**Background**

We are an industrial fire and rescue contractor and build and repair our own field equipment. In tunnels, warehouses and tank farms our crews have to carry a hose closer to the fire than is safe. We need a small, remote-controlled, tracked firefighting robot with a water cannon and cameras. Two people carry it from the van.

**Goals**

- Deliver at least 1,600 L/min, with 8 bar at the robot's inlet, at every aiming angle.
- Aim from 20 to 65 degrees above the floor and 20 degrees to each side. Change between jet and fog remotely.
- Stand unanchored on wet concrete (friction 0.5) without sliding or tipping, even if the pump steps to 10 bar.
- Drive at 0.8 m/s. Drag 20 m of charged DN 65 hose, about 3.7 kg/m.
- Run 3 hours on one battery. Change the battery without losing the picture.
- Shut the water within 4 s if power or radio fails, or if someone presses stop.

**Constraints**

- Width at most 620 mm, for doors with 700 mm clear. Mass at most 65 kg with battery, without hose.
- Inlet: 2 1/2 inch instantaneous coupling to BS 336. The nozzle must come off at a 2 1/2 inch fire hose thread, 78 mm across, so that our other nozzles fit.
- Waterway proof pressure 16 bar. Electronics IP65. Hydrant water carries grit.
- Radiant heat of 5 kW/m² on the upper surfaces while it is extinguishing.
- 40 robots a year. Build cost below 22,000 euros each, and no more than 6,000 euros of special tooling for the whole product.
- Our workshop cuts, folds, welds, turns, mills and prints. Regular suppliers offer castings, forgings, extrusions, mouldings, rubber, springs, gears, heat treatment, coating and circuit boards.

---

## 1. Recoil against a robot that two people can lift

1,800 L/min leaving at 34 m/s pushes back with 30 kg/s × 34 m/s ≈ 1,020 N. Wide open on 10 bar I allow for 1,400 N. The robot is to weigh 57 kg, or 559 N.

With friction 0.5, the recoil that it can stand at jet angle a is 0.5 × 559 / (cos a − 0.5 sin a): 334 N at 15 degrees, 454 N at 30, 629 N at 40, about 1,380 N at 53 and about 1,700 N at 55.

- **Ballast** loses. Holding 1,020 N at 20 degrees needs 1,020 × (0.94 − 0.17) / 0.5 ≈ 1,570 N, or 160 kg.
- **An anchor** loses because the brief forbids it.
- **A motorised shut-off valve** wins. The controller opens it only so far that the recoil on 10 bar stays within five sixths of what the floor holds: an estimated 42 degrees open at 15, 47 at 30, 52 at 40, and fully from 55. Fully open at 53, the recoil would be 20 N more than the floor holds. The angle that counts is the jet's own above the floor, with the sweep: 25 degrees aside lowers a jet from 55 to 48 degrees, where the floor holds only about 940 N. The jet is lowered or swept aside only after the valve has closed far enough. A pressure transmitter checks the limit.

The valve is a bought DN 50 full-bore ball valve. Its capacitors shut it in 3 s when power fails. The traction brakes hold 2 × 1.5 N m × 25 / 0.0732 m ≈ 1,020 N at the tracks, more than the 1,400 N × 0.574 ≈ 800 N with which the recoil pushes back at 55 degrees.

## 2. Joints that the jet does not turn

An ordinary monitor with elbows carries the barrel beside its pivots. At an offset of 100 mm, 1,400 N would twist a joint with 140 N m. I use two ball joints in line, joined by a knuckle with 70 mm between the axes. The jet's line crosses the sweep axis and stays in a plane with the elevation axis, so recoil asks no torque of either drive.

The O-ring seals at a radius of 43.5 mm. At 10 bar the thrust is 5,940 mm² × 1 N/mm² = 5.9 kN, or 3 kN per pivot. The 12 mm pin lies 11 mm deep in its bush, so that is about 23 N/mm². The bushes are therefore bronze and the pins hardened 420.

| Axis | Needed | Available |
|---|---|---|
| Elevation | about 15 N m for 7 kg at 0.22 m, 6 N m in the bushes, plus seal drag | 3 N m × 32 × 0.42 ≈ 40 N m |
| Sweep | about 6 N m weight, 6 N m in the bushes, plus seal drag | 24 N m, strain wave servo |
| Pattern sleeve | seal and guide drag, to be measured | 450 N, lead screw |
| Valve | seat friction, within the maker's rating | 20 N m |

The worm's lead angle is 4.8 degrees, below the friction angle of about 6 behind the 0.42, so at rest it locks itself and holds the elevation without power; whether it creeps when the jet shakes it is to be tested. The sweep has no brake; friction in its gear and seal has to hold it, which is to be tested. Elevation runs from 15 to 75 degrees, since nose and camera bar a lower jet. Sweep is 25 degrees each way.

## 3. A nozzle that passes grit and keeps its pressure

A fixed gap would give a weak jet whenever the valve throttles. Here disc springs hold the baffle with 920 N. It lifts at 920 N / 3,540 mm² = 0.26 N/mm², or 2.6 bar, and travels up to 5 mm. A sleeve sliding 23 mm changes jet to fog.

The inlet strainer has 2.2 mm slots and the self-cooling spray has 2.5 mm ports, so round grains that pass the strainer also pass the spray. Six jets under a bell on a mast wet the covers with an estimated 26 L/min at 5 bar. About 1 kW falls on 0.2 m² of covers, which warms that water by less than 1 K.

## 4. Track drives within 550 mm

Each motor with brake and encoder is 127 mm long, and half the tub is 143 mm wide. A 74 mm reducer behind it would make 201 mm, so the motors would have to be staggered across the electronics' floor. I put the reducer inside the rear wheel instead. The wheel runs on two 70 × 90 mm bearings around the reducer's tube, so belt pull stays out of the gears.

- Speed: 3,000 rpm / 25 × 0.46 m = 0.92 m/s.
- Torque: 1.27 N m × 25 × 0.94 ≈ 30 N m per side. The floor grips at 140 N per side, which needs 140 × 0.073 ≈ 10 N m. The tracks slip before the motors stall.
- Hub: 60 N m peak on a 14 mm shaft loads the key with 8.6 kN. On 20 × 2 mm that is 214 N/mm², too near the yield of 6061 (about 275) for a load that reverses, so a 42CrMo4 hub is screwed into the aluminium wheel.

The idler's axle slides 18 mm in a slot to tension or release the belt. Four road wheels carry the lower runs.

## 5. A sealed tub without castings

A cast hull would save welding, but its pattern and tooling would take much of the 6,000 euros at 40 robots a year. I weld the tub from laser-cut 6061 plate. The side plates are 15 mm thick, so an M6 thread 10.5 mm deep stays blind. Motor and reducer share one bore, cut after welding so that weld distortion does not move it.

Deck and belly plate close the tub metal to metal. A 3 mm foam ring lies in a 2 mm groove, inside the screws. The electronics sit on the belly plate, which takes their heat and drops out with them.

## 6. Power and leads

The 25.2 V, 30 Ah pack holds 756 Wh, which allows 252 W on average over 3 hours. It slides in from the rear onto a floating socket. A buffer pack feeds controller, radio and cameras during a change.

The two battery leads pass the deck in glands, and every other outside lead ends in an M12 plug there. The nozzle's cable has a loop under the nose for its movement.

## 7. Making

- **Laser-cut, partly folded:** hull plates and bulkheads in 6061; covers and wheel discs in 5052.
- **Turned and milled 6061:** wheels, ball joints, nozzle, gear and camera housings. The end wheels start as toothed pulley bar, so no teeth are cut.
- **Steel:** 420 for worm, shafts and pivot pins; 303 for idler axles, road wheel sleeves, stem and spray head.
- **Tube:** 6061 for feed pipe and handles, 7075 for the mast, 6063 for the battery case.
- **Nylon powder printing:** battery slide and caps, cable eye, switch guard.
- **Moulded EPDM:** the nozzle's toothed bumper, the only piece with its own mould.
- **Bought:** motors, reducers, belts, worm wheel, bearings, seals, valve, cells, cameras and electronics.

## 8. Assembly and service

1. Weld tub, deck, nose and waterway; machine and coat them.
2. Fit motors, reducers, wheels and road wheels, then the camera module.
3. Build the monitor, bolt it to the deck from below, and screw the deck down.
4. Fit the battery slide, plug in the leads, and close the tub from below.
5. Add nose, covers and handles.
6. Couple on the nozzle; add mast, trough cover and battery.
7. Slip on the belts, tension and clamp.

The battery comes out after one thumb screw. A belt comes off with the idler slid back.

## 9. Check

| Target | Verdict |
|---|---|
| 1,600 L/min at every angle | **Missed** below 55 degrees above the floor, where the valve limit prevents sliding: an estimated 800 L/min at 30 on 10 bar, so at most 800 × √0.8 ≈ 715 on 8. Above that about 1,800, to be tested. Is that enough at low angles, or may the robot be anchored there? |
| Aim 20 to 65, 20 each side | Met: 15 to 75, 25 each side |
| Jet and fog | 23 mm sleeve travel; patterns to be tested |
| No sliding or tipping | Sliding met by the sums: fully open at 55 degrees, 1,400 N of recoil against the 0.5 × 559 / (0.574 − 0.410) ≈ 1,700 N that the floor holds; at 40 about 500 N against 629 N, at 30 about 370 N against 454 N and at 15 about 270 N against 334 N. The smaller openings are estimates, to be measured under flow. At 15 degrees recoil tips with 270 N × 0.12 m ≈ 32 N m against about 109 N m; to be tested |
| 0.8 m/s | Met at 24 V: 0.92 at rated motor speed. On a nearly empty battery to be tested |
| Drag 20 m of charged hose | **Missed** on wet concrete: 280 N of grip / 18 N per metre ≈ 15.5 m. For 20 m the robot must outweigh the hose, 20 × 3.7 = 74 kg, if both rub alike; the hose's friction is to be measured. Is 15 m enough, or may ballast take it past 65 kg? |
| 3 hours | To be tested against 252 W |
| Picture during battery change | To be tested |
| Water shut in 4 s | 3 s by the valve's rating once its supply is cut, as the stop button does; to be tested under flow. The buffer pack still feeds the valve when the battery fails, so the controller must notice that, or a lost radio link, within the 1 s that is left, which isn't shown yet |
| Width 620 mm | Met: 550 over the tracks |
| Mass 65 kg | To be weighed; 57 kg is specified, or 28.5 kg for each of two people, whose carry from the van is to be tried |
| Hose and nozzle connections | Met: BS 336 DN 65 male coupling at the inlet, 78 mm hose thread at the nozzle |
| 16 bar proof | To be tested. Hoop stress in the pipe is 1.6 × 31 / 4 = 12 N/mm². The pivots carry more, 1.6 × 5,940 / 2 ≈ 4.8 kN each or 36 N/mm² in the pin's bush; their shafts and threads have to be worked out first |
| IP65 | To be tested |
| Radiant heat | **Missed** at the tracks until they are sprayed; covers to be tested |
| Grit | Strainer fitted; to be tested. The baffle's gap is only 0.5 mm at rest, so grains can lodge there while the valve throttles; the gap at each opening has to be worked out against the 2.2 mm slots |
| Cost and tooling | Not costed; parts, labour and the mould have to be priced against 22,000 and 6,000 euros before release. Welded plate, pulley bar, bought drives and a single mould serve them |

There are two more weak spots. The spray is fed from behind the valve, so it stops when the water is shut; I accept that, as the brief sets the heat only for extinguishing. It also leaves the rubber tracks largely unprotected. Their upper runs face the same heat as the covers, so each track needs spray jets too, whose place, pipes and flow have to be worked out and tested.

The model below does not yet have the spray on the tracks. That holds up its release: without it the tracks may fail near the fire.

design.py (build123d, millimetres) builds the pieces and their assembly, and ends with product, the parts list, where each made piece names the folder of its shop programs. Its other words: bodies: what moves as one, the first standing still; joins: how the copies of a body hold; joints: a tree, each at 0 in the pose drawn; stops: copies that meet at the end of a range; couples: gears, screws, belts and cables; springs: their two ends; cables: drawn only; order: each copy with the way it comes from, and how far; show: about six seconds of the product at work; yearly: how many are made in a year; spec: the ratings, loads, sizes and flows of such a product; drives: what moves each axis; tools: tool points with their payload. Part 1 of 5:

FILE: design.py
"""Tracked firefighting robot with a double-ball water monitor. x is the robot's left, -y its front, z up."""
import math
from collections import namedtuple
from functools import cache

from build123d import *


# ---- Running gear. Sizes across the robot are distances from its middle.
WIDTH, WHEELBASE, AXLE_Z = 550, 390, 79
BELT_W, BELT_PITCH, BELT_TEETH, WHEEL_TEETH = 105, 10, 124, 46  # T10 timing belt
PITCH_R = WHEEL_TEETH * BELT_PITCH / (2 * math.pi)
WHEEL_R, ROOT_R, BELT_BACK_R, TREAD_R = 72.3, 69.7, 74.3, 76.3
GAP_TOP, GAP_ROOT = 5.8, 3.9  # between the teeth of T10 pulley bar
GUIDE_W, GUIDE_R = 12, 67  # groove for the belt's guide rib
PADS, PAD_RIBS, RIB_PITCH, CHEVRONS = 20, 8, 7.5, 8
BELT_X = WIDTH / 2 - BELT_W
DISC_D, DISC_T, DISC_PCD, DISC_SCREWS = 139, 3, 128, 6
WHEEL_X, WHEEL_W = BELT_X + DISC_T, BELT_W - 2 * DISC_T
ROLLER_D, ROLLER_Y, ROLLER_Z, ROLLER_X, ROLLER_W = 64, 63, 41.2, 172, 98
FRAME_T, FRAME_L, FRAME_Z0, FRAME_Z1 = 12, 220, 24, 96
DRIVE_Y, IDLER_Y = WHEELBASE / 2, -WHEELBASE / 2
TUBE_D, TUBE_L, HOUSING_T, REDUCER_D, REDUCER_L, REDUCER_PCD, RATIO = 70, 82, 11, 60, 74, 52, 25  # reducer inside the rear wheel
MOTOR_A, MOTOR_L, BRAKE_L, ENCODER_L = 60, 86, 30, 11
MOTOR_PILOT, MOTOR_PCD, MOTOR_FLANGE, MOTOR_SHAFT, MOTOR_SHAFT_L = 50, 70, 8, 14, 30  # the face of a 60 mm servo motor; the reducer has the same pilot
REDUCER_SEAL, REDUCER_GROOVE = (55, 1.5), (27.25, 29.25, 1.15)  # O-ring under the reducer; its groove's radii and depth
WEB_Z0, WEB_Z1, HUB_Z0, HUB_Z1 = 70, 82, 64, 94  # the drive wheel's web and its steel hub, from the wheel's inner face
HUB_D, HUB_FLANGE, HUB_PCD, HUB_SCREWS, HUB_KEY_L = 28, 6, 44, 6, 25
BIG_BEARING_Z, IDLER_BEARING_Z, ROLLER_BEARING_Z = (10, 54), (5, 77), (2, 75)
POCKET_R, IDLER_POCKET = 58, (27, 42)  # hub's radius and pocket's depth
TENSION_X, TENSION_Z, IDLER_TRAVEL = 130, 92, (-3, 15)  # slid right back, the idler lets the belt come off

# ---- Tub and deck
HULL_X, SKIN, SIDE_T = 160, 2, 15
SIDE_X = HULL_X - SKIN
TUB_X = SIDE_X - SIDE_T
FLOOR_Z, TUB_Z, TUB_Y0, TUB_Y1, BELLY_T, DECK_T = 48, 111, -150, 228, 10, 6  # the room in the tub, and its two lids
DECK_Z = TUB_Z + DECK_T
DECK_SKIM = 0.5  # the deck's edge is faced after welding
TUB_RIM = TUB_Z + DECK_SKIM
DECK_Y0, DECK_Y1 = TUB_Y0 - SIDE_T, TUB_Y1 + SIDE_T
SEAL_AT, SEAL_W, SEAL_T, GROOVE_W, GROOVE_DEPTH = 3, 4, 3, 4.8, 2  # each lid's foam ring lies in a groove, inside the screws
GASKET_T, REBATE, SCREW_AT, BELLY_STEP = 1.5, 1, 9.5, 3.5
EDGE_BREAK = 0.4  # on the hull's plates and the nose, which are too large to tumble
FRONT_Y, FRONT_T, FRONT_Z0, FRONT_Z1, CORNER_Z0, CORNER_X0 = -228, 10, 101, 141, 86, 103
SIDE_ROW = [(s * (TUB_X + SCREW_AT), y) for s in (1, -1) for y in (TUB_Y0, -80, -10, 60, 144, TUB_Y1)]
END_ROW = [(x, y) for y in (TUB_Y0 - SCREW_AT, TUB_Y1 + SCREW_AT) for x in (-125, -70, 70, 125)]
COVER_ROW, COVER_ROW_Z = range(-115, 96, 70), 102
FRAME_HOLES = [(y, z) for y in (-95, 0, 95) for z in (60, 84)]
HOUSING_HOLES = [(u, v) for u in (-42, 42) for v in (-18, 18)]
CORNER_HOLES, EAR_HOLE, NOSE_HOLE, PLUG_HOLE = [(143.5, 127), (143.5, 106), (121, 117)], (109, 94), (100, 114), (76, 114)
GLANDS = {"plus": (-121, -125), "minus": (-99, -125)}
PORTS = {"sweep": (-48, 0), "valve": (49, 92), "worm": (114, 78), "switch": (124, 6), "stop": (130, 40),
         "camera": (-48, -136), "nozzle": (52, -136), "sensor": (128, -128), "pressure": (130, -29.5)}  # M12 sockets in the deck
PORT_KINDS = {"Motor": ("worm",), "Bus": ("sweep", "valve"), "Switch": ("switch", "stop"), "Sensor": ("sensor", "pressure"), "Nose": ("camera", "nozzle")}  # each kind has its own key
PORT_THREAD, PORT_FLAT, PORT_PLAY = 16, 7, 0.15  # the nose's sockets have a flat, so that their angled plugs point forward
AERIAL, VENT = (124, 140), (124, -54)

# ---- Upper hull
TOP_Z, TOP_X, EAVE_Z, TROUGH_X, LIP_Z, COVER_Z0 = 251, 134, 226, 63, 205, 97
BULKHEAD_T, BULKHEAD_Y0, BULKHEAD_Y1 = 6, -144, 100
COVER_Y0 = -120
NOSE_Y = FRONT_Y - SKIN
NOSE_PATH = [(NOSE_Y, CORNER_Z0), (NOSE_Y, 171, 4), (-177, 183, 30), (-123, TOP_Z - SKIN, 4), (-102, TOP_Z - SKIN)]
COVER_PATH = [(TROUGH_X, LIP_Z), (TROUGH_X, TOP_Z, 2), (TOP_X, TOP_Z, 2), (HULL_X, EAVE_Z, 2), (HULL_X, COVER_Z0)]
OPENING_X, OPENING_WIDE, OPENING_FRONT, OPENING_SLANT = TROUGH_X + 2 * SKIN, 75, -18, 18
EYE_AT, EYE_Z, EYE_T, EYE_HOLES = (65, -169), 164, 8, [(76, 153), (90, 153)]  # the nozzle's cable runs through it
TOP_HOLES = [(77, -113), (119, -113)]
HANDLE_X, HANDLE_Z, HANDLE_D, HANDLE_BORE, EAR_R, EAR_Z0, EAR_Z1 = 217, 231, 28, 22, 15, 175, 219
HANDLE_L = BULKHEAD_Y1 - BULKHEAD_Y0 - BULKHEAD_T - 4
EAR_WINDOWS = [((174, 204), 16), ((191, 215), 13)]
SWITCH_AT, STOP_AT, PLATE_Y, PLATE_L, PLATE_W = (98, -31), (103, 66), 26, 98, 24
TROUGH_Y0, TROUGH_Y1, TROUGH_Z, TROUGH_FLOOR, TROUGH_RISE = -12, BULKHEAD_Y1 + BULKHEAD_T, 232, 43, 15

# ---- Camera module
CAMERA_X, CAMERA_Y0, CAMERA_Y1, CAMERA_Z0, CAMERA_Z1, CAMERA_STEP_Z, CAMERA_EDGE = 60, -278, -217, 114, 180, 168, 1.5
CAMERA_FLOOR = FRONT_Y - 16  # of the wiring room
LENS_X, LENS_Z, LAMP_Y, LAMP_Z, LAMP_PITCH, LAMP_D, FINS, FIN_PITCH = 36, 160, -266, 129, 32, 26, 10, 10
CHEEK_X, BROW_Z, BEZEL_HOLES, NOTCH_X = 51, 143.5, [(-16, 118), (16, 118)], CAMERA_X + 2
CAMERA_HOLES = [(x, z) for x in (-52, 52) for z in (122, 158)]
CAMERA_GLAND = (-30, 140)

# ---- Monitor. Along the nozzle, sizes count from the sweep axis.
PIVOT_Y, PIVOT_Z, LINK = -79, 199, 70
ELEVATION, SWEEP = 48, 6
ELEVATION_RANGE, SWEEP_RANGE, PATTERN_RANGE = (15, 75), (-25, 25), (-15, 8)  # nose and camera bar the way to a level jet
INLET_ANGLE = sum(ELEVATION_RANGE) / 2
BALL_R, BALL_END, BALL_BORE, NECK_FILLET, BALL_GAP = 46, 37, 50, 6, 0.3
SOCKET_R, SOCKET_MOUTH, SOCKET_STEP, SOCKET_END, PAD, PAD_W, SEAL_Z = 56, -16, 22, 34, 58, 64, 15
PAD_HOLES = [(-25, -7), (25, -7), (-9, 27), (9, 27)]  # across and along the socket
SHAFT_D, HEX_AF, HEX_L, HEX_AT, BUSH_D, BUSH_L, BUSH_AT, PIN_BUSH_L, COVER_BUSH_L = 16, 14, 16.2, 30, 20, 15, 47.5, 12, 10
SHAFT_SEAL, HEAD_SEAL = (16, 24, 5), (24, 32, 4)  # bore, outside and width
PIPE_Z, PIPE_D, PIPE_WALL = 162, 70, 4  # DN65
MITRE_AT = (PIVOT_Z - PIPE_Z) / math.sin(math.radians(INLET_ANGLE))
MITRE_Y = PIVOT_Y + MITRE_AT * math.cos(math.radians(INLET_ANGLE))
VALVE_Y, VALVE_L, VALVE_AF, VALVE_BORE, VALVE_THREAD, VALVE_GRIP = 160, 115, 69, 50, 59.6, 20  # G 2, DN 50
NIPPLE_AT, PIPE_JOINT = VALVE_L / 2 - VALVE_GRIP, 34  # a nipple's tip from the ball; the weld from that tip
PIPE_Y1 = VALVE_Y - NIPPLE_AT - PIPE_JOINT
SADDLE_Y, SADDLE_T, SADDLE_X, SADDLE_R, SADDLE_EAR, LINER_T = 73, 15, 54, 38.3, 17, 4
SADDLE_TOP = TROUGH_Z - SKIN - PIPE_Z
DRAIN_Y = 0  # an automatic drain under the feed pipe
SADDLE_HOLES, TROUGH_HOLES = ([(-x, SADDLE_Y), (x, SADDLE_Y)] for x in (46.5, 25))
G_THREAD, G_PITCH, NH_THREAD, NH_PITCH = 75.2, 2.309, 78, 3.387  # G 2 1/2 at the inlet; 2.5 in fire hose thread at the nozzle
MODULE, WORM_WHEEL_TEETH, WORM_D, WORM_L, WORM_X, GEAR_PLAY, TIP_RELIEF = 2, 32, 24, 79, 78, 0.4, 0.3
WORM_LEAD = math.pi * MODULE
WORM_Z = PIVOT_Z - (MODULE * WORM_WHEEL_TEETH + WORM_D) / 2
WORM_FROM, WORM_TO, WORM_MESH, WORM_SHOULDER = 20, 54, 37, 67  # from its far end: thread, the wheel's middle, the locating bearing
BOX_R, BOX_T, BOX_WALL, BOX_ROOM, CHEEK_T = 43, 40, 10, 71, 8  # gear housing
BOX_FEET = [(x, y) for x in (68, 88) for y in (-106, -58)]
CHEEK_FEET = [(-PAD - CHEEK_T / 2, y) for y in (-113, -90, -68, -45)]
LID_ANGLES, LID_PCD = (-20, 40, 140, 200), 78.5
PLATE_HOLES = [(u, v) for u in (-14, 14) for v in (-23, 23)]
CAN_D, CAN_BORE, CAN_TOP, BASE_H, SWEEP_PCD = 80, 74, 171, 24, 62
CAN_GLAND_Z, CAN_GLAND_ANGLE, CAN_SPOT, ACT_SPOT, SPOT_D = 74, 160, 1.2, 2.2, 18  # the glands seal on spot faces
BARREL_R, BARREL_Z0, BARREL_STEP, BARREL_Z1 = 42, 65, 88, 266
SPIDER_Z, SPIDER_T, SPIDER_THREAD, JOURNAL_R, COLLAR_Z = 83, 18, 64, 34, 72
COUPLING_R, COUPLING_Z0, LUG_R, LUG_ANGLES, SWIVEL_Z = 46, 38, 52, (-42, 78, 198), 78
SLEEVE_R, SLEEVE_Z0, SLEEVE_Z1 = 47.5, 150, 289
SLEEVE_SEALS, SLEEVE_GUIDES, GUIDE_STRIP = (163, 245), (155.5, 252.5), (1.5, 6.3)
KEY_ANGLE, KEY_Z, KEY_FLOOR, KEY_SLOT = 115, 200, 38, 5.7  # a dog screw in a slot keeps the sleeve from turning
BUMPER_Z0, RIM_Z, RIM_R, FACE_Z, FOG_TEETH, GRIP_R, GRIP_Z, GRIPS = 179, 286, 64, 300, 44, 59, 215, 8
STEM_STEP, STEM_SEAL_Z, STEM_Z1, BAFFLE_LIFT, STACK_L, DISCS, SPRING_T = 235, 247, 297, 5, 44, 22, 1.25
BAFFLE_Z1, CAP_R = 301, 25
LUG_Z0, LUG_Z1, LUG_SADDLE, LUG_SPAN, SCREW_Y, LUG_CAP = 216, 255, 54.5, 38, 103, (12, 2)
LUG_HOLES = [(90 + a, z) for a in (-28, 28) for z in (224, 237)]
NUT_D, NUT_L, NUT_FLANGE = 16, 9, 3
ACT_X, ACT_Y0, ACT_Y1, ACT_LID, ACT_Z0, ACT_Z1, ACT_FLOOR, LID_EDGE = 30, 83, 134, 8, 80, 192, 5.5, 1
ACT_ROOM, ACT_RECESS = (52, 92, 7.5), (57.6, 98, 8)  # width, length and corner
ACT_LID_HOLES = [(x, z) for x in (-19, 19) for z in (ACT_Z0 + 4.5, ACT_Z1 - 4.5)]
FOOT_Z0, FOOT_Z1, FOOT_HOLES, ACT_GLAND = 90, SLEEVE_Z0 + PATTERN_RANGE[0], (112, 128), (19, 99)
MAST_X, MAST_Y, MAST_D, MAST_BORE, MAST_GRIP, BLOCK_Z1, COUPLER_Z0, COUPLER_Z1, HEAD_Z0 = 49, 36, 14, 6, 15, 203, 249, 283, 417
MAST_THREAD, BLOCK_FRONT, BLOCK_BACK, TAPPING_Y = MAST_GRIP + 2.5, -23.5, 12.5, -13  # the spray block's faces and the transmitter's tapping, from the mast

# ---- Battery and electronics
PACK_X, PACK_Z, PACK_W, PACK_H, PACK_Y0, PACK_Y1, CAP_T, PACK_WALL = -110, 173, 80, 100, -112, 145, 6, 2
SLIDE_HOLES = [(PACK_X + x, y) for x in (-22, 22) for y in (-85, 70)]
LATCH_Z, SOCKET_Z, SOCKET_HOLES = 235, 182, (-PACK_X - 26, -PACK_X + 26)
FLOAT_HOLE, FLOAT_SCREW, FLOAT_SPRING = 7.5, (6, 25), (1.2, 10, 6, 24, 16)  # the socket's shoulder screws; its springs' wire, outside, coils, free and fitted length
SLIDE_T, RAIL_H, RAIL_T, RAIL_PLAY, TOE_X, TOE_W, TOE_L, TOE_H = 6, 14, 3.25, 0.25, 32, 10, 8, 6
BOARD_AT, BOARD_L, BOARD_W, BOARD_T, BOARD_LIFT = (45, -85), 140, 100, 1.6, 10
BOARD_HOLES = [(x, y) for x in (-65, 0, 65) for y in (-45, 45)]
PLUGS = {"supply": (-60, 24), "coil": (-60, -2), "camera": (-60, -26), "nozzle": (-30, -40), "sweep": (11, -40), "valve": (26, -40), "worm": (44, -40),
         "sensor": (60, -24), "pressure": (60, 2), "stop": (60, 24), "radio": (38, 41), "can": (17, 41), "switch": (-38, 41), "buffer": (-18, 41)}  # on the board
SUPPLY_PITCH = 5.5  # between the rows of the board's Mini-Fit Jr. supply plug
UNITS = {"fuse": ((-126, -100), (0, 39)), "bar": ((-99, -120), (0, 21)), "contactor": ((-76, -58), (28, 0)), "buffer": ((-50, 12), (70, 0)),
         "radio": ((78, 10), (42, 0)), "left": ((68, 100), (54, 0)), "right": ((-68, 100), (54, 0))}  # middle and screw

PITCH = {3: 0.5, 4: 0.7, 5: 0.8, 6: 1, 8: 1.25, 10: 1.5, 12: 1.75}
CLEARANCE = {3: 3.4, 4: 4.5, 5: 5.5, 6: 6.6, 8: 9, 10: 11}
UP, DOWN, LEFT, RIGHT, FORE, AFT = (0, 0, 1), (0, 0, -1), (1, 0, 0), (-1, 0, 0), (0, -1, 0), (0, 1, 0)
ON = (Align.CENTER, Align.CENTER, Align.MIN)
UNDER = (Align.CENTER, Align.CENTER, Align.MAX)
Via = namedtuple("Via", "u v")  # a point that an arc passes through


# ---- Sketch and hole helpers
def polar(r, angle):
    return r * math.cos(math.radians(angle)), r * math.sin(math.radians(angle))


def outline(points, plane=Plane.XY):
    """A face through corners (u, v); a third number rounds the corner, or chamfers it if negative."""
    run = []
    for k, p in enumerate(points):
        here = Vector(*p[:2])
        if len(p) == 2:
            run.append((here, isinstance(p, Via)))
            continue
        a, b = ((Vector(*q[:2]) - here).normalized() for q in (points[k - 1], points[(k + 1) % len(points)]))
        half = math.radians(a.get_angle(b)) / 2
        back = -p[2] if p[2] < 0 else p[2] / math.tan(half)
        crown = [(here + (a + b).normalized() * (p[2] / math.sin(half) - p[2]), True)] if p[2] > 0 else []
        run += [(here + a * back, False), *crown, (here + b * back, False)]
    edges = []
    for (a, on_arc), (b, via), (c, _) in zip(run, run[1:] + run[:1], run[2:] + run[:2]):
        if not on_arc and (b - a).length > 1e-6:
            edges.append(Edge.make_three_point_arc(a, b, c) if via else Edge.make_line(a, b))
    face = Face(Wire(edges))
    return plane * (face if face.normal_at().Z > 0 else -face)


def section(points):
    """Half the section of a turned piece, as (radius, height)."""
    return outline(points, Plane.XZ)


def inner_face(path, t):
    """The other face of a folded sheet whose metal lies to the right of path; a third number is a bend's inside radius."""
    ways = [(Vector(*b[:2]) - Vector(*a[:2])).normalized() for a, b in zip(path, path[1:])]
    near, far = [], []
    for p, a, b in zip(path, ways[:1] + ways, ways + ways[-1:]):
        q = Vector(*p[:2]) + Vector(a.Y + b.Y, -a.X - b.X) * (t / (1 + a.dot(b)))
        convex = a.cross(b).Z < 0
        near.append((*p[:2], *(r + t * convex for r in p[2:])))
        far.append((q.X, q.Y, *(r + t * (not convex) for r in p[2:])))
    return near, far


def folded(path, t, plane):
    near, far = inner_face(path, t)
    return outline(near + far[::-1], plane)


def at(point, way, x_dir=None):
    """A place on a face: z points out of the metal."""
    return Location(Plane(point, x_dir=x_dir, z_dir=way))


def ring_of(pcd, count, z=0, start=0, way=UP):
    return [at((*polar(pcd / 2, start + 360 * k / count), z), way) for k in range(count)]


def radial(r, angle, z):
    return at((*polar(r, angle), z), (*polar(1, angle), 0))


def cut(places, profile):
    tool = Solid.revolve(section(profile), 360, Axis.Z)
    add([place * tool for place in places], mode=Mode.SUBTRACT)


def drill(places, d, depth, above=1):
    cut(places, [(0, above), (d / 2, above), (d / 2, -depth), (0, -depth)])


def lead_in(places, d, size=0.6):
    cut(places, [(0, 1), (d / 2 + size + 1, 1), (d / 2, -size), (0, -size)])


def drill_blind(places, d, depth):
    cut(places, [(0, 1), (d / 2, 1), (d / 2, -depth), (0, -depth - 0.3 * d)])


def tap_blind(places, m, depth, pitch=None):
    """A thread, and the core hole that runs two pitches past it."""
    pitch = pitch or PITCH[m]
    core, floor = (m - pitch) / 2, -depth - 2 * pitch
    cut(places, [(0, 1), (m / 2, 1), (m / 2, -depth), (core, -depth), (core, floor), (0, floor - 0.6 * core)])


def countersink(places, m, depth):
    head, hole = 1.12 * m, CLEARANCE[m] / 2  # ISO 10642
    cut(places, [(0, 0.3), (head + 0.3, 0.3), (hole, hole - head), (hole, -depth), (0, -depth)])


def tooth_gap(module, teeth, play):
    """The room between two involute teeth, on the x axis."""
    pitch_r, pressure = module * teeth / 2, math.radians(20)
    base_r, top_r, root_r = pitch_r * math.cos(pressure), pitch_r + 1.5 * module, pitch_r - 1.25 * module
    wide = module * math.pi / 2 + play

    def flank(r, side):
        roll = math.acos(min(base_r / r, 1))
        return polar(r, side * math.degrees((wide / 2 + TIP_RELIEF * (r == top_r)) / pitch_r - math.tan(pressure) + pressure + math.tan(roll) - roll))

    return outline([flank(root_r, -1), flank(base_r, -1), Via(*flank(pitch_r, -1)), flank(top_r, -1), flank(top_r, 1), Via(*flank(pitch_r, 1)), flank(base_r, 1), flank(root_r, 1)])


# ---- Frames of the moving links, and the places of screws
def axle(side, y, z=AXLE_Z):
    """z points outward along an axle, from the robot's middle."""
    return at((0, y, z), (side, 0, 0), (0, side, 0))


def out(distance):
    return Pos(0, 0, distance)


SIDES, FLIP = (1, -1), Rot(180, 0, 0)
DRIVES, IDLERS = [axle(s, DRIVE_Y) for s in SIDES], [axle(s, IDLER_Y) for s in SIDES]
ROLLERS = [axle(s, y, ROLLER_Z) for s in SIDES for y in (-ROLLER_Y, ROLLER_Y)]
PIVOT = Pos(0, PIVOT_Y, PIVOT_Z)
KNUCKLE = PIVOT * Rot(90 - ELEVATION, 0, 0)  # z along the water, y towards the sweep motor
NOZZLE = KNUCKLE * out(LINK) * Rot(0, SWEEP, 0)
INLET = PIVOT * Rot(90 - INLET_ANGLE, 0, 0) * at((0, 0, 0), DOWN, AFT)  # z towards the pipe, y towards the gear housing
TRUNNION = KNUCKLE * at((0, 0, 0), LEFT, AFT)  # z along the elevation axis, y along the knuckle
SWEEP_SHAFT = KNUCKLE * out(LINK) * at((0, 0, 0), AFT, UP)
SWEEP_DRIVE = NOZZLE * at((0, PAD, 0), AFT, LEFT)
GEARBOX = at((PAD, PIVOT_Y, PIVOT_Z), LEFT, AFT)  # x rearward, y up, z outward
WORM = at((WORM_X, PIVOT_Y - WORM_MESH, WORM_Z), AFT, UP)
WORM_MOTOR = at((WORM_X, PIVOT_Y + BOX_R + 6, WORM_Z), FORE, UP)
PACK = at((PACK_X, PACK_Y0, PACK_Z), AFT, RIGHT)  # z rearward, y up
VALVE = at((0, VALVE_Y, PIPE_Z), AFT, RIGHT)
CHAMFER = Plane(((TOP_X + HULL_X) / 2, 0, (TOP_Z + EAVE_Z) / 2), x_dir=AFT, z_dir=(TOP_Z - EAVE_Z, 0, HULL_X - TOP_X))
PAD_SEATS = [(GEARBOX.inverse() * INLET * Pos(u, PAD, v)).position for u, v in PAD_HOLES]  # the pad's holes, seen from the gear housing


def mirrored(holes):
    return [(s * x, other) for s in SIDES for x, other in holes]


def on_front(holes, y):
    return [at((x, y, z), FORE) for x, z in holes]


def on_level(holes, z, way=UP):
    return [at((x, y, z), way) for x, y in holes]


def unit_screws(name):
    (x, y), (u, v) = UNITS[name]
    return [(x - u, y - v), (x + u, y + v)]


BOARD_POSTS = [(BOARD_AT[0] + x, BOARD_AT[1] + y) for x, y in BOARD_HOLES]
UNIT_SCREWS = [p for name in UNITS for p in unit_screws(name)]


# ---- Tub and deck
def rim_holes(places):
    return on_level(places, TUB_RIM) + on_level(places, FLOOR_Z, DOWN)


def side_plate(side):
    """One bore takes the pilots of motor and reducer. Only the motor's threads go through, and the drive housing covers them; all is cut from outside, after welding."""
    nose, tail, motor = FRONT_Y + FRONT_T, DECK_Y1 + 5, axle(1, DRIVE_Y)
    inner, outer, depth = REDUCER_GROOVE
    with BuildPart() as plate:
        extrude(outline([(nose, FRONT_Z0), (nose, 68, 5), (DECK_Y0 - 4, FLOOR_Z, 10), (tail, FLOOR_Z, 4), (tail, TUB_RIM, 4), (nose + 20, TUB_RIM, 5), (nose + 10, FRONT_Z0, 5)], Plane.YZ.offset(TUB_X)), SIDE_T)
        with BuildSketch(Plane.YZ.offset(TUB_X)), Locations((IDLER_Y + sum(IDLER_TRAVEL) / 2, AXLE_Z)):
            SlotCenterToCenter(IDLER_TRAVEL[1] - IDLER_TRAVEL[0], 20.3)
        extrude(amount=SIDE_T, mode=Mode.SUBTRACT)
        drill([motor * out(SIDE_X)], MOTOR_PILOT, SIDE_T)
        lead_in([motor * out(SIDE_X)], MOTOR_PILOT)
        cut([motor * out(SIDE_X) * FLIP], [(inner, -1), (outer, -1), (outer, depth), (inner, depth)])
        drill(motor_threads := [motor * p for p in ring_of(MOTOR_PCD, 4, SIDE_X, 45)], 5, SIDE_T)
        lead_in(motor_threads, 5, 0.3)
        tap_blind([motor * p for p in on_level(HOUSING_HOLES, SIDE_X)] + [at((SIDE_X, y, z), LEFT) for y, z in FRAME_HOLES], 6, 10.5)
        tap_blind([at((SIDE_X, y, COVER_ROW_Z), LEFT) for y in COVER_ROW], 4, 9.5)
        tap_blind(rim_holes([p for p in SIDE_ROW if p[0] > 0]), 5, 12)
        if side < 0:
            mirror(about=Plane.YZ, mode=Mode.REPLACE)
    return plate.part


def make_left_side_plate():
    return side_plate(1)


def make_right_side_plate():
    return side_plate(-1)


def make_tub_wall():
    """Its inner face lies at y = 0; turned round, it serves at the front."""
    with BuildPart() as wall:
        with Locations((0, SIDE_T / 2, FLOOR_Z)):
            Box(2 * TUB_X, SIDE_T, TUB_RIM - FLOOR_Z, align=ON)
        tap_blind(rim_holes([(x, SCREW_AT) for x, y in END_ROW if y > 0]), 5, 12)
    return wall.part


def make_front_plate():
    half = [(CORNER_X0, FRONT_Z0), (CORNER_X0, CORNER_Z0, 2), (SIDE_X, CORNER_Z0), (SIDE_X, FRONT_Z1, 2), (NOTCH_X - 1, FRONT_Z1, 2), (NOTCH_X - 1, CAMERA_STEP_Z - 1, 2)]
    with BuildPart() as plate:
        extrude(outline(half + [(-p[0], *p[1:]) for p in half[::-1]], Plane.XZ.offset(-FRONT_Y)), -FRONT_T)
        for holes, d in ((mirrored(CORNER_HOLES), 6), (mirrored([EAR_HOLE]), 4), (mirrored([NOSE_HOLE]), 5), (mirrored([PLUG_HOLE]), 10),
                         (mirrored([(TENSION_X, TENSION_Z)]), CLEARANCE[6]), (CAMERA_HOLES, CLEARANCE[4]), ([CAMERA_GLAND], 12)):
            drill(on_front(holes, FRONT_Y), d, FRONT_T)
    return plate.part


def make_front_rib():
    """It takes a knock on the camera module into the tub's front wall."""
    y0, top = FRONT_Y + FRONT_T, CAMERA_STEP_Z - 3
    with BuildPart() as rib:
        extrude(outline([(y0, FRONT_Z0), (DECK_Y0, FLOOR_Z + 10), (DECK_Y0, TUB_Z - 5), (y0 + 7, top, 3), (y0, top)], Plane.YZ), FRONT_T / 2, both=True)
    return rib.part


def rim_band(width, z):
    """A band along the line of the lids' seals."""
    with BuildSketch(Plane.XY.offset(z)) as band, Locations((0, (TUB_Y0 + TUB_Y1) / 2)):
        for grown, mode in ((width, Mode.ADD), (-width, Mode.SUBTRACT)):
            RectangleRounded(2 * (TUB_X + SEAL_AT) + grown, TUB_Y1 - TUB_Y0 + 2 * SEAL_AT + grown, 5 + grown / 2, mode=mode)
    return band.sketch


def tub_lid(z, t, skim=0):
    """Its edge lies metal to metal on the tub's rim; the thickness is negative for the one below."""
    with BuildPart() as plate:
        with BuildSketch(Plane.XY.offset(z)), Locations((0, (DECK_Y0 + DECK_Y1) / 2)):
            RectangleRounded(2 * SIDE_X - 0.6, DECK_Y1 - DECK_Y0, 3)
        extrude(amount=t)
        extrude(rim_band(GROOVE_W, z), math.copysign(GROOVE_DEPTH + skim, t), UP, mode=Mode.SUBTRACT)
        drill(on_level(SIDE_ROW + END_ROW, max(z, z + t)), CLEARANCE[5], abs(t))
    return plate.part


def lid_edges(lid, *levels):
    """The outermost edges at each of these heights."""
    flats = lid.faces().filter_by(Plane.XY)
    return [edge for z in levels for edge in max(flats.filter_by_position(Axis.Z, z - 0.01, z + 0.01), key=lambda face: face.bounding_box().size.X).outer_wire().edges()]


def port_flat(d, flat, z):
    """A round with a flat at the rear."""
    half = math.sqrt((d / 2) ** 2 - flat ** 2)
    return outline([(-half, flat), Via(0, -d / 2), (half, flat)], Plane.XY.offset(z))


def deck_blank():
    with BuildPart() as blank:
        add(tub_lid(TUB_Z, DECK_T, DECK_SKIM))
        for name in PORT_KINDS["Nose"]:
            extrude(Pos(*PORTS[name]) * port_flat(PORT_THREAD + 2 * PORT_PLAY, PORT_FLAT + PORT_PLAY, TUB_Z), DECK_T, mode=Mode.SUBTRACT)
    return blank.part


def make_deck():
    with BuildPart() as deck:
        add(deck_blank())
        with BuildSketch(Plane.XY.offset(TUB_Z)), Locations((0, (TUB_Y0 + TUB_Y1) / 2)):
            Rectangle(2 * HULL_X, DECK_Y1 - DECK_Y0 + 2)
            RectangleRounded(2 * TUB_X - 2, TUB_Y1 - TUB_Y0 - 2, 5, mode=Mode.SUBTRACT)
        extrude(amount=DECK_SKIM, mode=Mode.SUBTRACT)
        chamfer(lid_edges(deck, TUB_RIM, DECK_Z), EDGE_BREAK)
        drill(on_level([*GLANDS.values(), AERIAL, VENT], DECK_Z), 12, DECK_T)
        drill(on_level([place for name, place in PORTS.items() if name not in PORT_KINDS["Nose"]], DECK_Z), PORT_THREAD, DECK_T)
        drill(on_level(SLIDE_HOLES, DECK_Z), 4, DECK_T)
        drill(on_level(SADDLE_HOLES, DECK_Z), 6, DECK_T)
        countersink(on_level(BOX_FEET, TUB_Z, DOWN), 5, DECK_T)
        countersink(on_level(CHEEK_FEET, TUB_Z, DOWN), 4, DECK_T)
    return deck.part


def make_belly_plate():
    """It carries the electronics, gives off their heat, and drops out with them."""
    with BuildPart() as belly:
        add(tub_lid(FLOOR_Z, -BELLY_T))
        with BuildSketch(Plane.XY.offset(FLOOR_Z - BELLY_T)), Locations((0, (TUB_Y0 + TUB_Y1) / 2)):  # a step all round keeps the screws' heads off the rubble
            Rectangle(2 * HULL_X, DECK_Y1 - DECK_Y0 + 2)
            RectangleRounded(2 * (TUB_X + BELLY_STEP), TUB_Y1 - TUB_Y0 + 2 * BELLY_STEP, 8, mode=Mode.SUBTRACT)
        extrude(amount=BELLY_STEP, mode=Mode.SUBTRACT)
        chamfer(lid_edges(belly, FLOOR_Z - BELLY_T, FLOOR_Z - BELLY_T + BELLY_STEP, FLOOR_Z), EDGE_BREAK)
        tap_blind(on_level(UNIT_SCREWS, FLOOR_Z), 4, 6.5)
        tap_blind(on_level(BOARD_POSTS, FLOOR_Z), 3, 7)
    return belly.part


def make_tub_gasket():
    with BuildPart() as gasket:
        extrude(rim_band(SEAL_W, 0), SEAL_T / 2, UP, both=True)
    return gasket.part


def bulkhead(inside, holes=(), window=False):
    """A plate across one shoulder, with the perforated ear that carries the handle."""
    def touch(z, side):
        dx, dz = HULL_X - HANDLE_X, z - HANDLE_Z
        u, v = polar(EAR_R, math.degrees(math.atan2(dz, dx) + side * math.acos(EAR_R / math.hypot(dx, dz))))
        return HANDLE_X + u, HANDLE_Z + v

    ear = [(HULL_X, DECK_Z), (HULL_X, EAR_Z0), touch(EAR_Z0, 1), Via(HANDLE_X + EAR_R, HANDLE_Z), touch(EAR_Z1, -1), (HULL_X, EAR_Z1)]
    with BuildPart() as plate:
        extrude(outline(ear + inside, Plane.XZ), BULKHEAD_T / 2, both=True)
        for place, d in [*EAR_WINDOWS, ((HANDLE_X, HANDLE_Z), CLEARANCE[8]), *holes]:
            drill(on_front([place], -BULKHEAD_T / 2), d, BULKHEAD_T)
        if window:
            with BuildSketch(Plane.XZ), Locations((-PACK_X, PACK_Z)):
                RectangleRounded(PACK_W + 1, PACK_H + 1, 2)  # the battery passes
            extrude(amount=BULKHEAD_T, both=True, mode=Mode.SUBTRACT)
    return plate.part


UNDER_COVER = [(SIDE_X - 0.4, EAR_Z1), (SIDE_X - 0.4, EAVE_Z - 1.3), (TOP_X - 1.2, TOP_Z - SKIN - 0.4), (TROUGH_X - 3, TOP_Z - SKIN - 0.4, 3), (TROUGH_X - 3, DECK_Z)]


def make_front_bulkhead():
    return bulkhead([(OPENING_X + 13, EAR_Z1, 5), (OPENING_X + 1, EAR_Z1 - 12, 5), (OPENING_X + 1, DECK_Z)],
                    [((x, SOCKET_Z), FLOAT_HOLE) for x in SOCKET_HOLES] + [(place, 4) for place in EYE_HOLES])  # the battery's socket floats in its two holes


def make_rear_bulkhead():
    return bulkhead(UNDER_COVER)


def make_battery_bulkhead():
    return bulkhead(UNDER_COVER, [((-PACK_X, LATCH_Z), 6)], window=True)


def make_handle_tube():
    with BuildPart() as tube:
        Cylinder(HANDLE_D / 2, HANDLE_L)
        Cylinder(HANDLE_BORE / 2, HANDLE_L, mode=Mode.SUBTRACT)
    return tube.part


def turned(profile):
    with BuildPart() as part:
        revolve(section(profile), Axis.Z)
    return part.part


HANDLE_PLUG = [(4, 0), (HANDLE_D / 2, 0, -0.3), (HANDLE_D / 2, 2), (HANDLE_BORE / 2 - 0.1, 2), (HANDLE_BORE / 2 - 0.1, 18, -1), (4, 18)]  # bonded in


def make_handle_plug():
    return turned(HANDLE_PLUG)


# ---- Red covers
def make_nose():
    (y0, z0), (y1, z1), (y2, z2) = (p[:2] for p in NOSE_PATH[1:4])
    bonnet = Plane((0, y1, z1), x_dir=LEFT, z_dir=(0, z0 - z1, y1 - y0))
    slope = Plane((0, y1, z1), x_dir=LEFT, z_dir=(0, z1 - z2, y2 - y1))
    rise = math.hypot(y2 - y1, z2 - z1)
    eave = rise * (EAVE_Z - z1) / (z2 - z1)
    opening = Plane((0, y1, z1), x_dir=LEFT, z_dir=(0, *polar(1, 90 + OPENING_SLANT)))
    side = [(OPENING_X, 140), (OPENING_X, 64), (OPENING_WIDE, 22), Via(OPENING_WIDE - 4.5, 4), (56, -9)]
    with BuildPart() as waste:
        extrude(folded(NOSE_PATH, SKIN, Plane.YZ), HULL_X, both=True)
        extrude(outline(side + [Via(0, OPENING_FRONT)] + [Via(-p[0], p[1]) if isinstance(p, Via) else (-p[0], p[1]) for p in side[::-1]], opening), 80, both=True, mode=Mode.INTERSECT)
    with BuildPart() as nose:
        extrude(folded(NOSE_PATH, SKIN, Plane.YZ), HULL_X, both=True)
        for face in waste.faces().filter_by(lambda f: f.normal_at().Z > 0.5):  # the opening's edge is square to the sheet
            thicken(face, 1.5 * SKIN, both=True, mode=Mode.SUBTRACT)
        for s in SIDES:  # the slope narrows with the shoulders
            extrude(outline([(s * HULL_X, eave), (s * (TOP_X + 4), rise - 3.5), (s * (TOP_X - 3), rise - 3.5), (s * (TOP_X - 3), rise + 30), (s * (HULL_X + 1), rise + 30), (s * (HULL_X + 1), eave)], slope), 25, both=True, mode=Mode.SUBTRACT)
        extrude(outline([(-NOTCH_X, -160), (NOTCH_X, -160), (NOTCH_X, CAMERA_Y1 - y1 + 1), (-NOTCH_X, CAMERA_Y1 - y1 + 1)], bonnet), 120, both=True, mode=Mode.SUBTRACT)
        with Locations((0, NOSE_Y, FRONT_Z0)):
            Box(2 * CORNER_X0, 10, 30, align=UNDER, mode=Mode.SUBTRACT)
        for holes, m in ((CORNER_HOLES + [(TENSION_X, TENSION_Z)], 6), ([EAR_HOLE], 4), ([NOSE_HOLE], 5), ([PLUG_HOLE], 10)):
            drill(on_front(mirrored(holes), NOSE_Y), CLEARANCE[m], SKIN)
        drill(on_level(mirrored(TOP_HOLES), TOP_Z - SKIN), 5.4, SKIN)  # clinch nuts
    return nose.part


def make_nose_cheek():
    _, under = inner_face(NOSE_PATH, SKIN)
    (y1, z1), (y2, z2) = under[2][:2], under[3][:2]
    top = z1 + (z2 - z1) * (BULKHEAD_Y0 - y1) / (y2 - y1)
    with BuildPart() as cheek:
        extrude(outline([(FRONT_Y, 104), *under[1:3], (BULKHEAD_Y0, top), (BULKHEAD_Y0, 104)], Plane.YZ), SKIN / 2, both=True)
    return cheek.part


def shoulder_cover(side, holes=()):
    y0, y1 = BULKHEAD_Y0 + BULKHEAD_T, BULKHEAD_Y1 + BULKHEAD_T
    half = math.hypot(HULL_X - TOP_X, TOP_Z - EAVE_Z) / 2 - 2
    with BuildPart() as cover:
        extrude(folded(COVER_PATH, SKIN, Plane.XZ.offset(-y0)), y0 - y1)
        extrude(outline([(y0, -half), (COVER_Y0, half), (COVER_Y0, 90), (y0 - 1, 90), (y0 - 1, -half)], CHAMFER), 100, both=True, mode=Mode.SUBTRACT)
        for a, b in ((y0, -15), (BULKHEAD_Y1 - 0.5, y1)):  # the inner lip stops short of the monitor and of the bulkhead
            with Locations((0, (a + b) / 2, TOP_Z)):
                Box(2 * OPENING_X, b - a, 120, mode=Mode.SUBTRACT)
        with Locations((HULL_X, y1, EAR_Z1 + 1)):
            Box(10, 2 * BULKHEAD_T, 200, align=UNDER, mode=Mode.SUBTRACT)
        drill(on_level(TOP_HOLES, TOP_Z) + [at((HULL_X, y, COVER_ROW_Z), LEFT) for y in COVER_ROW], CLEARANCE[4], SKIN)
        for place, d in holes:
            drill(on_level([place], TOP_Z), d, SKIN)
        if side < 0:
            mirror(about=Plane.YZ, mode=Mode.REPLACE)
    return cover.part


def make_left_cover():
    return shoulder_cover(1, [(SWITCH_AT, 19.2), (STOP_AT, 22.3)])


def make_right_cover():
    return shoulder_cover(-1)


def make_trough_cover():
    """It rises to both shoulders, ends short of the valve's handle, and lifts off when the mast is uncoupled."""
    x, top = TROUGH_FLOOR + TROUGH_RISE, TROUGH_Z + TROUGH_RISE
    with BuildPart() as cover:
        extrude(folded([(-x, top), (-TROUGH_FLOOR, TROUGH_Z, 4), (TROUGH_FLOOR, TROUGH_Z, 4), (x, top)], SKIN, Plane.XZ.offset(-TROUGH_Y0)), TROUGH_Y0 - TROUGH_Y1)
        with BuildSketch(Plane.XY.offset(TROUGH_Z)), Locations((MAST_X + 8, MAST_Y)):
            RectangleRounded(40, 24, 4)
        extrude(amount=20, both=True, mode=Mode.SUBTRACT)
        countersink(on_level(TROUGH_HOLES, TROUGH_Z), 3, SKIN)
    return cover.part


def make_cable_eye():
    """It keeps the nozzle's cable in the wide corner of the opening, away from the sweeping socket."""
    (x, y), (x0, z0), (x1, _), foot = EYE_AT, *EYE_HOLES, BULKHEAD_Y0 - 6
    with BuildPart() as eye:
        extrude(outline([(x0 - 6, BULKHEAD_Y0), (x0 - 6, foot), (x - 4, y + 8), (x + 8, y - 6), (x1 + 6, foot), (x1 + 6, BULKHEAD_Y0)], Plane.XY.offset(EYE_Z)), EYE_T)
        extrude(outline([(x0 - 6, EYE_Z), (x0 - 6, z0 - 6, 4), (x1 + 6, z0 - 6, 4), (x1 + 6, EYE_Z)], Plane.XZ.offset(-BULKHEAD_Y0)), BULKHEAD_Y0 - foot)
        with Locations((x, y, EYE_Z)):
            Cylinder(12, EYE_T, align=ON)
        cut([Pos(x, y, EYE_Z)], [(0, 0), (7, 0), Via(5, EYE_T / 2), (7, EYE_T), (0, EYE_T)])
        with Locations(Pos(x, y, EYE_Z) * Rot(0, 0, -120) * Pos(8, 0, 0)):
            Box(12, 5.5, EYE_T, align=ON, mode=Mode.SUBTRACT)  # the cable is pressed in from the side
        drill(on_front(EYE_HOLES, foot), CLEARANCE[4], BULKHEAD_Y0 - foot)
    return eye.part


def make_corner_plate():
    with BuildPart() as plate:
        extrude(outline([(CORNER_X0, CORNER_Z0, 2), (HULL_X - 1, CORNER_Z0, 2), (HULL_X - 1, FRONT_Z1, 2), (111, FRONT_Z1, 2), (111, FRONT_Z0, 2), (CORNER_X0, FRONT_Z0 - 2, 2)], Plane.XZ), SKIN / 2, both=True)
        drill(on_front(CORNER_HOLES + [(TENSION_X, TENSION_Z)], -SKIN / 2), CLEARANCE[6], SKIN)
        drill(on_front([EAR_HOLE], -SKIN / 2), CLEARANCE[4], SKIN)
    return plate.part


def make_nameplate():
    with BuildPart() as plate:
        with BuildSketch():
            RectangleRounded(PLATE_L, PLATE_W, 5)
        extrude(amount=0.8)
    return plate.part


def make_switch_guard():
    with BuildPart() as guard:
        revolve(section([(9.7, 0), (19, 0), (17.5, 22, 1), (14, 22, 1), (14, 2), (9.7, 2)]), Axis.Z)
        with BuildSketch(), Locations(polar(18, 0)):
            Circle(4)
        extrude(amount=12)
        with BuildSketch(), Locations(polar(17.5, 55)):
            Circle(3)
        extrude(amount=25)
        fillet(guard.edges().group_by(Axis.Z)[-1], 1.5)
        with Locations(Pos(0, 0, 18) * Rot(0, 0, 25)):
            Box(22, 50, 6, align=ON, mode=Mode.SUBTRACT)  # room for a gloved thumb
    return guard.part


# ---- Running gear
def make_track_frame():
    with BuildPart() as frame:  # x along the robot, y up, z outward
        extrude(outline([(-FRAME_L / 2, FRAME_Z1, 6), (-FRAME_L / 2, 48, 10), (-ROLLER_Y - 18, FRAME_Z0, 10), (ROLLER_Y + 18, FRAME_Z0, 10), (FRAME_L / 2, 48, 10), (FRAME_L / 2, FRAME_Z1, 6)]), FRAME_T)
        with BuildSketch(), Locations((-47, 73), (47, 73)):
            SlotOverall(66, 24)
        extrude(amount=FRAME_T, mode=Mode.SUBTRACT)
        countersink(on_level(FRAME_HOLES, FRAME_T), 6, FRAME_T)
        drill(on_level([(-ROLLER_Y, ROLLER_Z), (ROLLER_Y, ROLLER_Z)], FRAME_T), 10, FRAME_T)
    return frame.part


def guide_groove(r, floor_r, middle):
    return [(r, middle - GUIDE_W / 2), (floor_r, middle - GUIDE_W / 2), (floor_r, middle + GUIDE_W / 2), (r, middle + GUIDE_W / 2)]


ROLLER_SEAT, IDLER_SEAT, DRIVE_SEAT = 17.49, 20.99, 44.985  # radii, N7
ROAD_WHEEL = [(ROLLER_SEAT, 0, -0.5), (ROLLER_D / 2, 0, -1), *guide_groove(ROLLER_D / 2, ROLLER_D / 2 - 3, BELT_X + BELT_W / 2 - ROLLER_X), (ROLLER_D / 2, ROLLER_W, -1), (25, ROLLER_W), (25, ROLLER_W - 3),
              (ROLLER_SEAT, ROLLER_W - 3, -0.5), (ROLLER_SEAT, ROLLER_BEARING_Z[1]), (14.5, ROLLER_BEARING_Z[1]), (14.5, ROLLER_BEARING_Z[0] + 10), (ROLLER_SEAT, ROLLER_BEARING_Z[0] + 10)]
SLEEVE_STEP, SLEEVE_L = (ROLLER_X - SIDE_X - FRAME_T + z for z in (ROLLER_BEARING_Z[0], ROLLER_BEARING_Z[1] + 10.3))
ROLLER_SLEEVE = [(5.1, 0), (11, 0, -0.5), (11, SLEEVE_STEP), (8.495, SLEEVE_STEP), (8.495, SLEEVE_L, -0.5), (5.1, SLEEVE_L)]
WHEEL_RIM = [(WHEEL_R + 0.2, 0), *guide_groove(WHEEL_R + 0.2, GUIDE_R, WHEEL_W / 2), (WHEEL_R + 0.2, WHEEL_W)]
IDLER_WHEEL = [(IDLER_SEAT, 0, -0.5), *WHEEL_RIM, (IDLER_SEAT, WHEEL_W, -0.5),
               (IDLER_SEAT, IDLER_BEARING_Z[1]), (18, IDLER_BEARING_Z[1]), (18, IDLER_BEARING_Z[0] + 12), (IDLER_SEAT, IDLER_BEARING_Z[0] + 12)]
DRIVE_WHEEL = [(DRIVE_SEAT, 0, -0.5), *WHEEL_RIM, (POCKET_R, WHEEL_W), (POCKET_R, WEB_Z1), (HUB_D / 2 + 0.2, WEB_Z1, -0.8), (HUB_D / 2 + 0.2, WEB_Z0),
               (42, WEB_Z0), (42, BIG_BEARING_Z[1] + 10), (DRIVE_SEAT, BIG_BEARING_Z[1] + 10)]
DRIVE_HUB = [(7, HUB_Z0, -0.8), (HUB_D / 2, HUB_Z0, -0.8), (HUB_D / 2, WEB_Z1), (29, WEB_Z1), (29, WEB_Z1 + HUB_FLANGE, -0.5), (HUB_D / 2, WEB_Z1 + HUB_FLANGE), (HUB_D / 2, HUB_Z1, -0.5), (7, HUB_Z1)]
AXLE_L = WHEEL_X - SIDE_X + IDLER_BEARING_Z[1] + 12.2
SPIGOT_L = SIDE_T - 1
IDLER_AXLE = [(0, -SPIGOT_L), (10, -SPIGOT_L, -0.8), (10, 0), (23, 0), (23, 10, -1), (12.5, 10), (12.5, 20), (9.995, 20), (9.995, AXLE_L, -0.8), (0, AXLE_L)]
DRIVE_HOUSING = [(REDUCER_D / 2 + 0.3, 0, -0.5), (54, 0, -0.5), (54, HOUSING_T, -1), (TUBE_D / 2, HOUSING_T), (TUBE_D / 2, TUBE_L, -1), (17.5, TUBE_L), (17.5, REDUCER_L, -0.5), (REDUCER_D / 2 + 0.3, REDUCER_L)]
BEARING_SPACER = [(42.5, 0), (44.9, 0, -0.3), (44.9, BIG_BEARING_Z[1] - BIG_BEARING_Z[0] - 10, -0.3), (42.5, BIG_BEARING_Z[1] - BIG_BEARING_Z[0] - 10)]


def make_road_wheel():
    return turned(ROAD_WHEEL)


def make_road_wheel_sleeve():
    return turned(ROLLER_SLEEVE)


PULLEY_BAR = [polar(r, 360 * (k + 0.5) / WHEEL_TEETH + math.degrees(half / r)) for k in range(WHEEL_TEETH)
              for r, half in ((WHEEL_R, -GAP_TOP / 2), (ROOT_R, -GAP_ROOT / 2), (ROOT_R, GAP_ROOT / 2), (WHEEL_R, GAP_TOP / 2))]

def end_wheel(profile, pockets=(), hub_holes=()):
    with BuildPart() as wheel:
        revolve(section(profile), Axis.Z)
        extrude(outline(PULLEY_BAR), WHEEL_W, mode=Mode.INTERSECT)
        for hub_r, z0, z1 in pockets:
            revolve(section([(hub_r, z0), (POCKET_R, z0), (POCKET_R, z1), (hub_r, z1)]), Axis.Z, mode=Mode.SUBTRACT)
        tap_blind(ring_of(DISC_PCD, DISC_SCREWS, WHEEL_W, 18) + ring_of(DISC_PCD, DISC_SCREWS, 0, 18, DOWN), 3, 8)
        if hub_holes:
            drill(hub_holes, 5, WEB_Z1 - WEB_Z0)
    return wheel.part


def make_idler_wheel():
    hub_r, depth = IDLER_POCKET
    return end_wheel(IDLER_WHEEL, [(hub_r, 0, depth), (hub_r, WHEEL_W - depth, WHEEL_W)])


def make_drive_wheel():
    return end_wheel(DRIVE_WHEEL, hub_holes=ring_of(HUB_PCD, HUB_SCREWS, WEB_Z1))


def make_drive_hub():
    """The key bears on steel; the flange is clamped to the wheel, which centres on its own bearings."""
    with BuildPart() as hub:
        revolve(section(DRIVE_HUB), Axis.Z)
        with Locations((4.65, 0, HUB_Z0)):
            Box(9.3, 5, HUB_Z1 - HUB_Z0, align=ON, mode=Mode.SUBTRACT)  # DIN 6885, 5 x 5
        drill(ring_of(HUB_PCD, HUB_SCREWS, WEB_Z1 + HUB_FLANGE), CLEARANCE[5], HUB_FLANGE)
    return hub.part


def wheel_disc(bore):
    with BuildPart() as disc:
        Cylinder(DISC_D / 2, DISC_T, align=ON)
        if bore:
            drill([out(DISC_T)], bore, DISC_T)
        countersink(ring_of(DISC_PCD, DISC_SCREWS, DISC_T), 3, DISC_T)
    return disc.part


def make_outer_disc():
    return wheel_disc(0)


def make_idler_disc():
    return wheel_disc(48)


def make_drive_disc():
    return wheel_disc(TUBE_D + 6)


def make_idler_axle():
    with BuildPart() as shaft:
        revolve(section(IDLER_AXLE), Axis.Z)
        tap_blind([at((0, 0, -SPIGOT_L), DOWN)], 10, 17)
        tap_blind([out(AXLE_L)], 8, 16)
    return shaft.part


BLOCK_T, BLOCK_L, BLOCK_Z0, BLOCK_TOP = 25, 22, 65, 100  # tension block


def make_tension_block():
    """It lies about x = 0, and is turned round for the right side."""
    with BuildPart() as block:
        with Locations((0, 0, BLOCK_Z0)):
            Box(BLOCK_T, BLOCK_L, BLOCK_TOP - BLOCK_Z0, align=ON)
        drill([at((BLOCK_T / 2, 0, AXLE_Z), LEFT)], CLEARANCE[10], BLOCK_T)
        drill([at((TENSION_X - TUB_X + BLOCK_T / 2, -BLOCK_L / 2, TENSION_Z), FORE)], 6, BLOCK_L)
    return block.part


def make_drive_housing():
    with BuildPart() as housing:
        revolve(section(DRIVE_HOUSING), Axis.Z)
        countersink(on_level(HOUSING_HOLES, HOUSING_T), 6, HOUSING_T)
        countersink(ring_of(REDUCER_PCD, 4, TUBE_L, 45), 5, TUBE_L - REDUCER_L)
    return housing.part


def make_bearing_spacer():
    return turned(BEARING_SPACER)


# ---- Waterway and ball joints
SOCKET_BLANK_R = math.ceil(math.hypot(PAD, PAD_W / 2))
CAVITY_R = BALL_R + BALL_GAP
RIM_CHAMFER = 2  # on the inlet socket's mouth, which the outlet socket's rim passes when both joints are at their ends


def socket_room(end, bore_r):
    """From the tail to the mouth: bore, spherical seat, O-ring groove and flare."""
    def ball(z):
        return math.sqrt(CAVITY_R ** 2 - z ** 2), z

    throat, back, front = math.sqrt(CAVITY_R ** 2 - bore_r ** 2), SEAL_Z + 2.5, SEAL_Z - 2.5
    return [(bore_r, end), ball(throat), Via(*ball((throat + back) / 2)), ball(back), (46.7, back), (46.7, front), ball(front), Via(*ball(front / 2)), ball(0), (CAVITY_R, -5), (50.5, SOCKET_MOUTH)]


SOCKET_BODY = [(SOCKET_BLANK_R, SOCKET_MOUTH), (SOCKET_BLANK_R, SOCKET_END)]
INLET_SOCKET = [*SOCKET_BODY, (PIPE_D / 2, SOCKET_END), (PIPE_D / 2, 68), *socket_room(68, PIPE_D / 2 - PIPE_WALL)]
OUTLET_SOCKET = [*SOCKET_BODY, (36.5, SOCKET_END), (36.5, SOCKET_END + 7), (NH_THREAD / 2, SOCKET_END + 7), (NH_THREAD / 2, 62.5, -2), *socket_room(62.5, 30)]


def socket(profile, boss_w, mitre=False):
    """A ball socket with the drive's pad at +y and the pivot pin's at -y."""
    with BuildPart() as part:
        revolve(section(profile), Axis.Z)
        for r, z0, z1 in ((SOCKET_R, SOCKET_MOUTH, SOCKET_STEP), (SOCKET_R - 8, SOCKET_STEP, SOCKET_END)):
            with BuildSketch(Plane.XY.offset(z0)) as keep:
                Circle(r)
                with Locations((0, PAD / 2)):
                    Rectangle(PAD_W, PAD)
                if boss_w == PAD_W or z0 < 0:
                    with Locations((0, -PAD / 2)):
                        Rectangle(boss_w, PAD)
                for side, radius in ((1, 7.5), (-1, 7.5 if boss_w == PAD_W else 4.2)):
                    if corners := keep.vertices().filter_by(lambda v: abs(math.hypot(v.X, v.Y) - r) < 0.01 and side * v.Y > 1 and abs(abs(v.X) - (PAD_W if side > 0 else boss_w) / 2) < 0.01):
                        fillet(corners, radius)
                with BuildSketch(mode=Mode.PRIVATE) as blank:
                    Circle(SOCKET_BLANK_R + 1)
                add(blank.sketch - keep.sketch_local, mode=Mode.REPLACE)
            extrude(amount=z1 - z0, mode=Mode.SUBTRACT)
        drill([at((0, PAD, 0), AFT)], SHAFT_D + 1, 16)
        drill([at((0, PAD, 0), AFT)], BUSH_D, PAD - BUSH_AT)  # the bush stops on this shoulder
        lead_in([at((0, PAD, 0), AFT)], BUSH_D)
        drill([at((0, -PAD, 0), FORE)], 18, 16)
        tap_blind([at((u, s * PAD, v), (0, s, 0)) for s in SIDES[:1 + (boss_w == PAD_W)] for u, v in PAD_HOLES], 5, 12.5)
        if mitre:
            split(bisect_by=Plane(Pos(0, 0, MITRE_AT) * Rot(0, INLET_ANGLE / 2, 0)), keep=Keep.BOTTOM)
    return part.part


def make_inlet_socket():
    with BuildPart() as inlet:
        add(socket(INLET_SOCKET, PAD_W, mitre=True))
        chamfer(inlet.faces().sort_by(Axis.Z)[0].outer_wire().edges(), RIM_CHAMFER)
    return inlet.part


def make_outlet_socket():
    return socket(OUTLET_SOCKET, 26)


def make_feed_pipe():
    with BuildPart() as pipe:  # along y from the middle of its mitre
        with BuildSketch(Plane.XZ.offset(PIPE_D)):
            Circle(PIPE_D / 2)
            Circle(PIPE_D / 2 - PIPE_WALL, mode=Mode.SUBTRACT)
        extrude(amount=MITRE_Y - PIPE_Y1 - PIPE_D)
        split(bisect_by=Plane((0, 0, 0), z_dir=(0, *polar(1, -INLET_ANGLE / 2))))
        for y, d in ((MAST_Y, 8), (MAST_Y + TAPPING_Y, 3)):  # to the mast, and to the pressure transmitter
            drill([at((PIPE_D / 2, y - MITRE_Y, 0), LEFT)], d, 8)
        drill([at((0, DRAIN_Y - MITRE_Y, -PIPE_D / 2), DOWN)], 10, 8)  # M10 x 1
    return pipe.part


VALVE_END = [(VALVE_BORE / 2, 0), (VALVE_THREAD / 2, 0, -1.6), (VALVE_THREAD / 2, VALVE_GRIP), (28, VALVE_GRIP), (28, VALVE_GRIP + 4)]  # G 2
NIPPLE_L, NIPPLE_COLLAR, NIPPLE_AF = 57, (41, 8), 75
PIPE_BORE_R = PIPE_D / 2 - PIPE_WALL
VALVE_NIPPLE = [*VALVE_END, (PIPE_D / 2, VALVE_GRIP + 4, -0.5), (PIPE_D / 2, PIPE_JOINT), (PIPE_BORE_R - 0.2, PIPE_JOINT), (PIPE_BORE_R - 0.2, PIPE_JOINT + 4, -0.5),
                (PIPE_BORE_R - 2, PIPE_JOINT + 4), (VALVE_BORE / 2, PIPE_JOINT - 6)]
INLET_NIPPLE = [*VALVE_END, (NIPPLE_COLLAR[0], VALVE_GRIP + 4), (NIPPLE_COLLAR[0], VALVE_GRIP + 4 + NIPPLE_COLLAR[1]), (35.5, VALVE_GRIP + 4 + NIPPLE_COLLAR[1]), (35.5, NIPPLE_L - 21),
                (G_THREAD / 2, NIPPLE_L - 21), (G_THREAD / 2, NIPPLE_L, -1.6), (27, NIPPLE_L), (VALVE_BORE / 2, NIPPLE_L - 10)]


def make_valve_nipple():
    return turned(VALVE_NIPPLE)


def make_inlet_nipple():
    with BuildPart() as nipple:
        revolve(section(INLET_NIPPLE), Axis.Z)
        with Locations(*[(0, s * (NIPPLE_AF / 2 + 5), VALVE_GRIP + 4) for s in SIDES]):
            Box(60, 10, NIPPLE_COLLAR[1], align=ON, mode=Mode.SUBTRACT)  # spanner flats
    return nipple.part


def saddle_half(points, top):
    """About the pipe's axis. Its rubber liner and wide holes take up the weld's pull."""
    with BuildPart() as half:
        extrude(outline(points, Plane.XZ), SADDLE_T / 2, both=True)
        drill([Pos(x, 0, top) for x, _ in SADDLE_HOLES], 8, PIPE_Z - DECK_Z)
    return half.part


def make_pipe_saddle():
    return saddle_half([(-SADDLE_X, DECK_Z - PIPE_Z), (SADDLE_X, DECK_Z - PIPE_Z), (SADDLE_X, 0), (SADDLE_R, 0), Via(0, -SADDLE_R), (-SADDLE_R, 0), (-SADDLE_X, 0)], 0)


def make_pipe_cap():
    side = [(SADDLE_R, 0), (SADDLE_X, 0), (SADDLE_X, SADDLE_EAR, 1), (39.5, SADDLE_EAR, 1), (39.5, SADDLE_TOP, 5)]
    with BuildPart() as cap:
        add(saddle_half(side + [(-p[0], *p[1:]) for p in side[::-1]] + [Via(0, SADDLE_R)], SADDLE_EAR))
        tap_blind([Pos(x, 0, SADDLE_TOP) for x, _ in TROUGH_HOLES], 3, 9)
    return cap.part


BLOCK_TOP_AT = BLOCK_Z1 - PIPE_Z
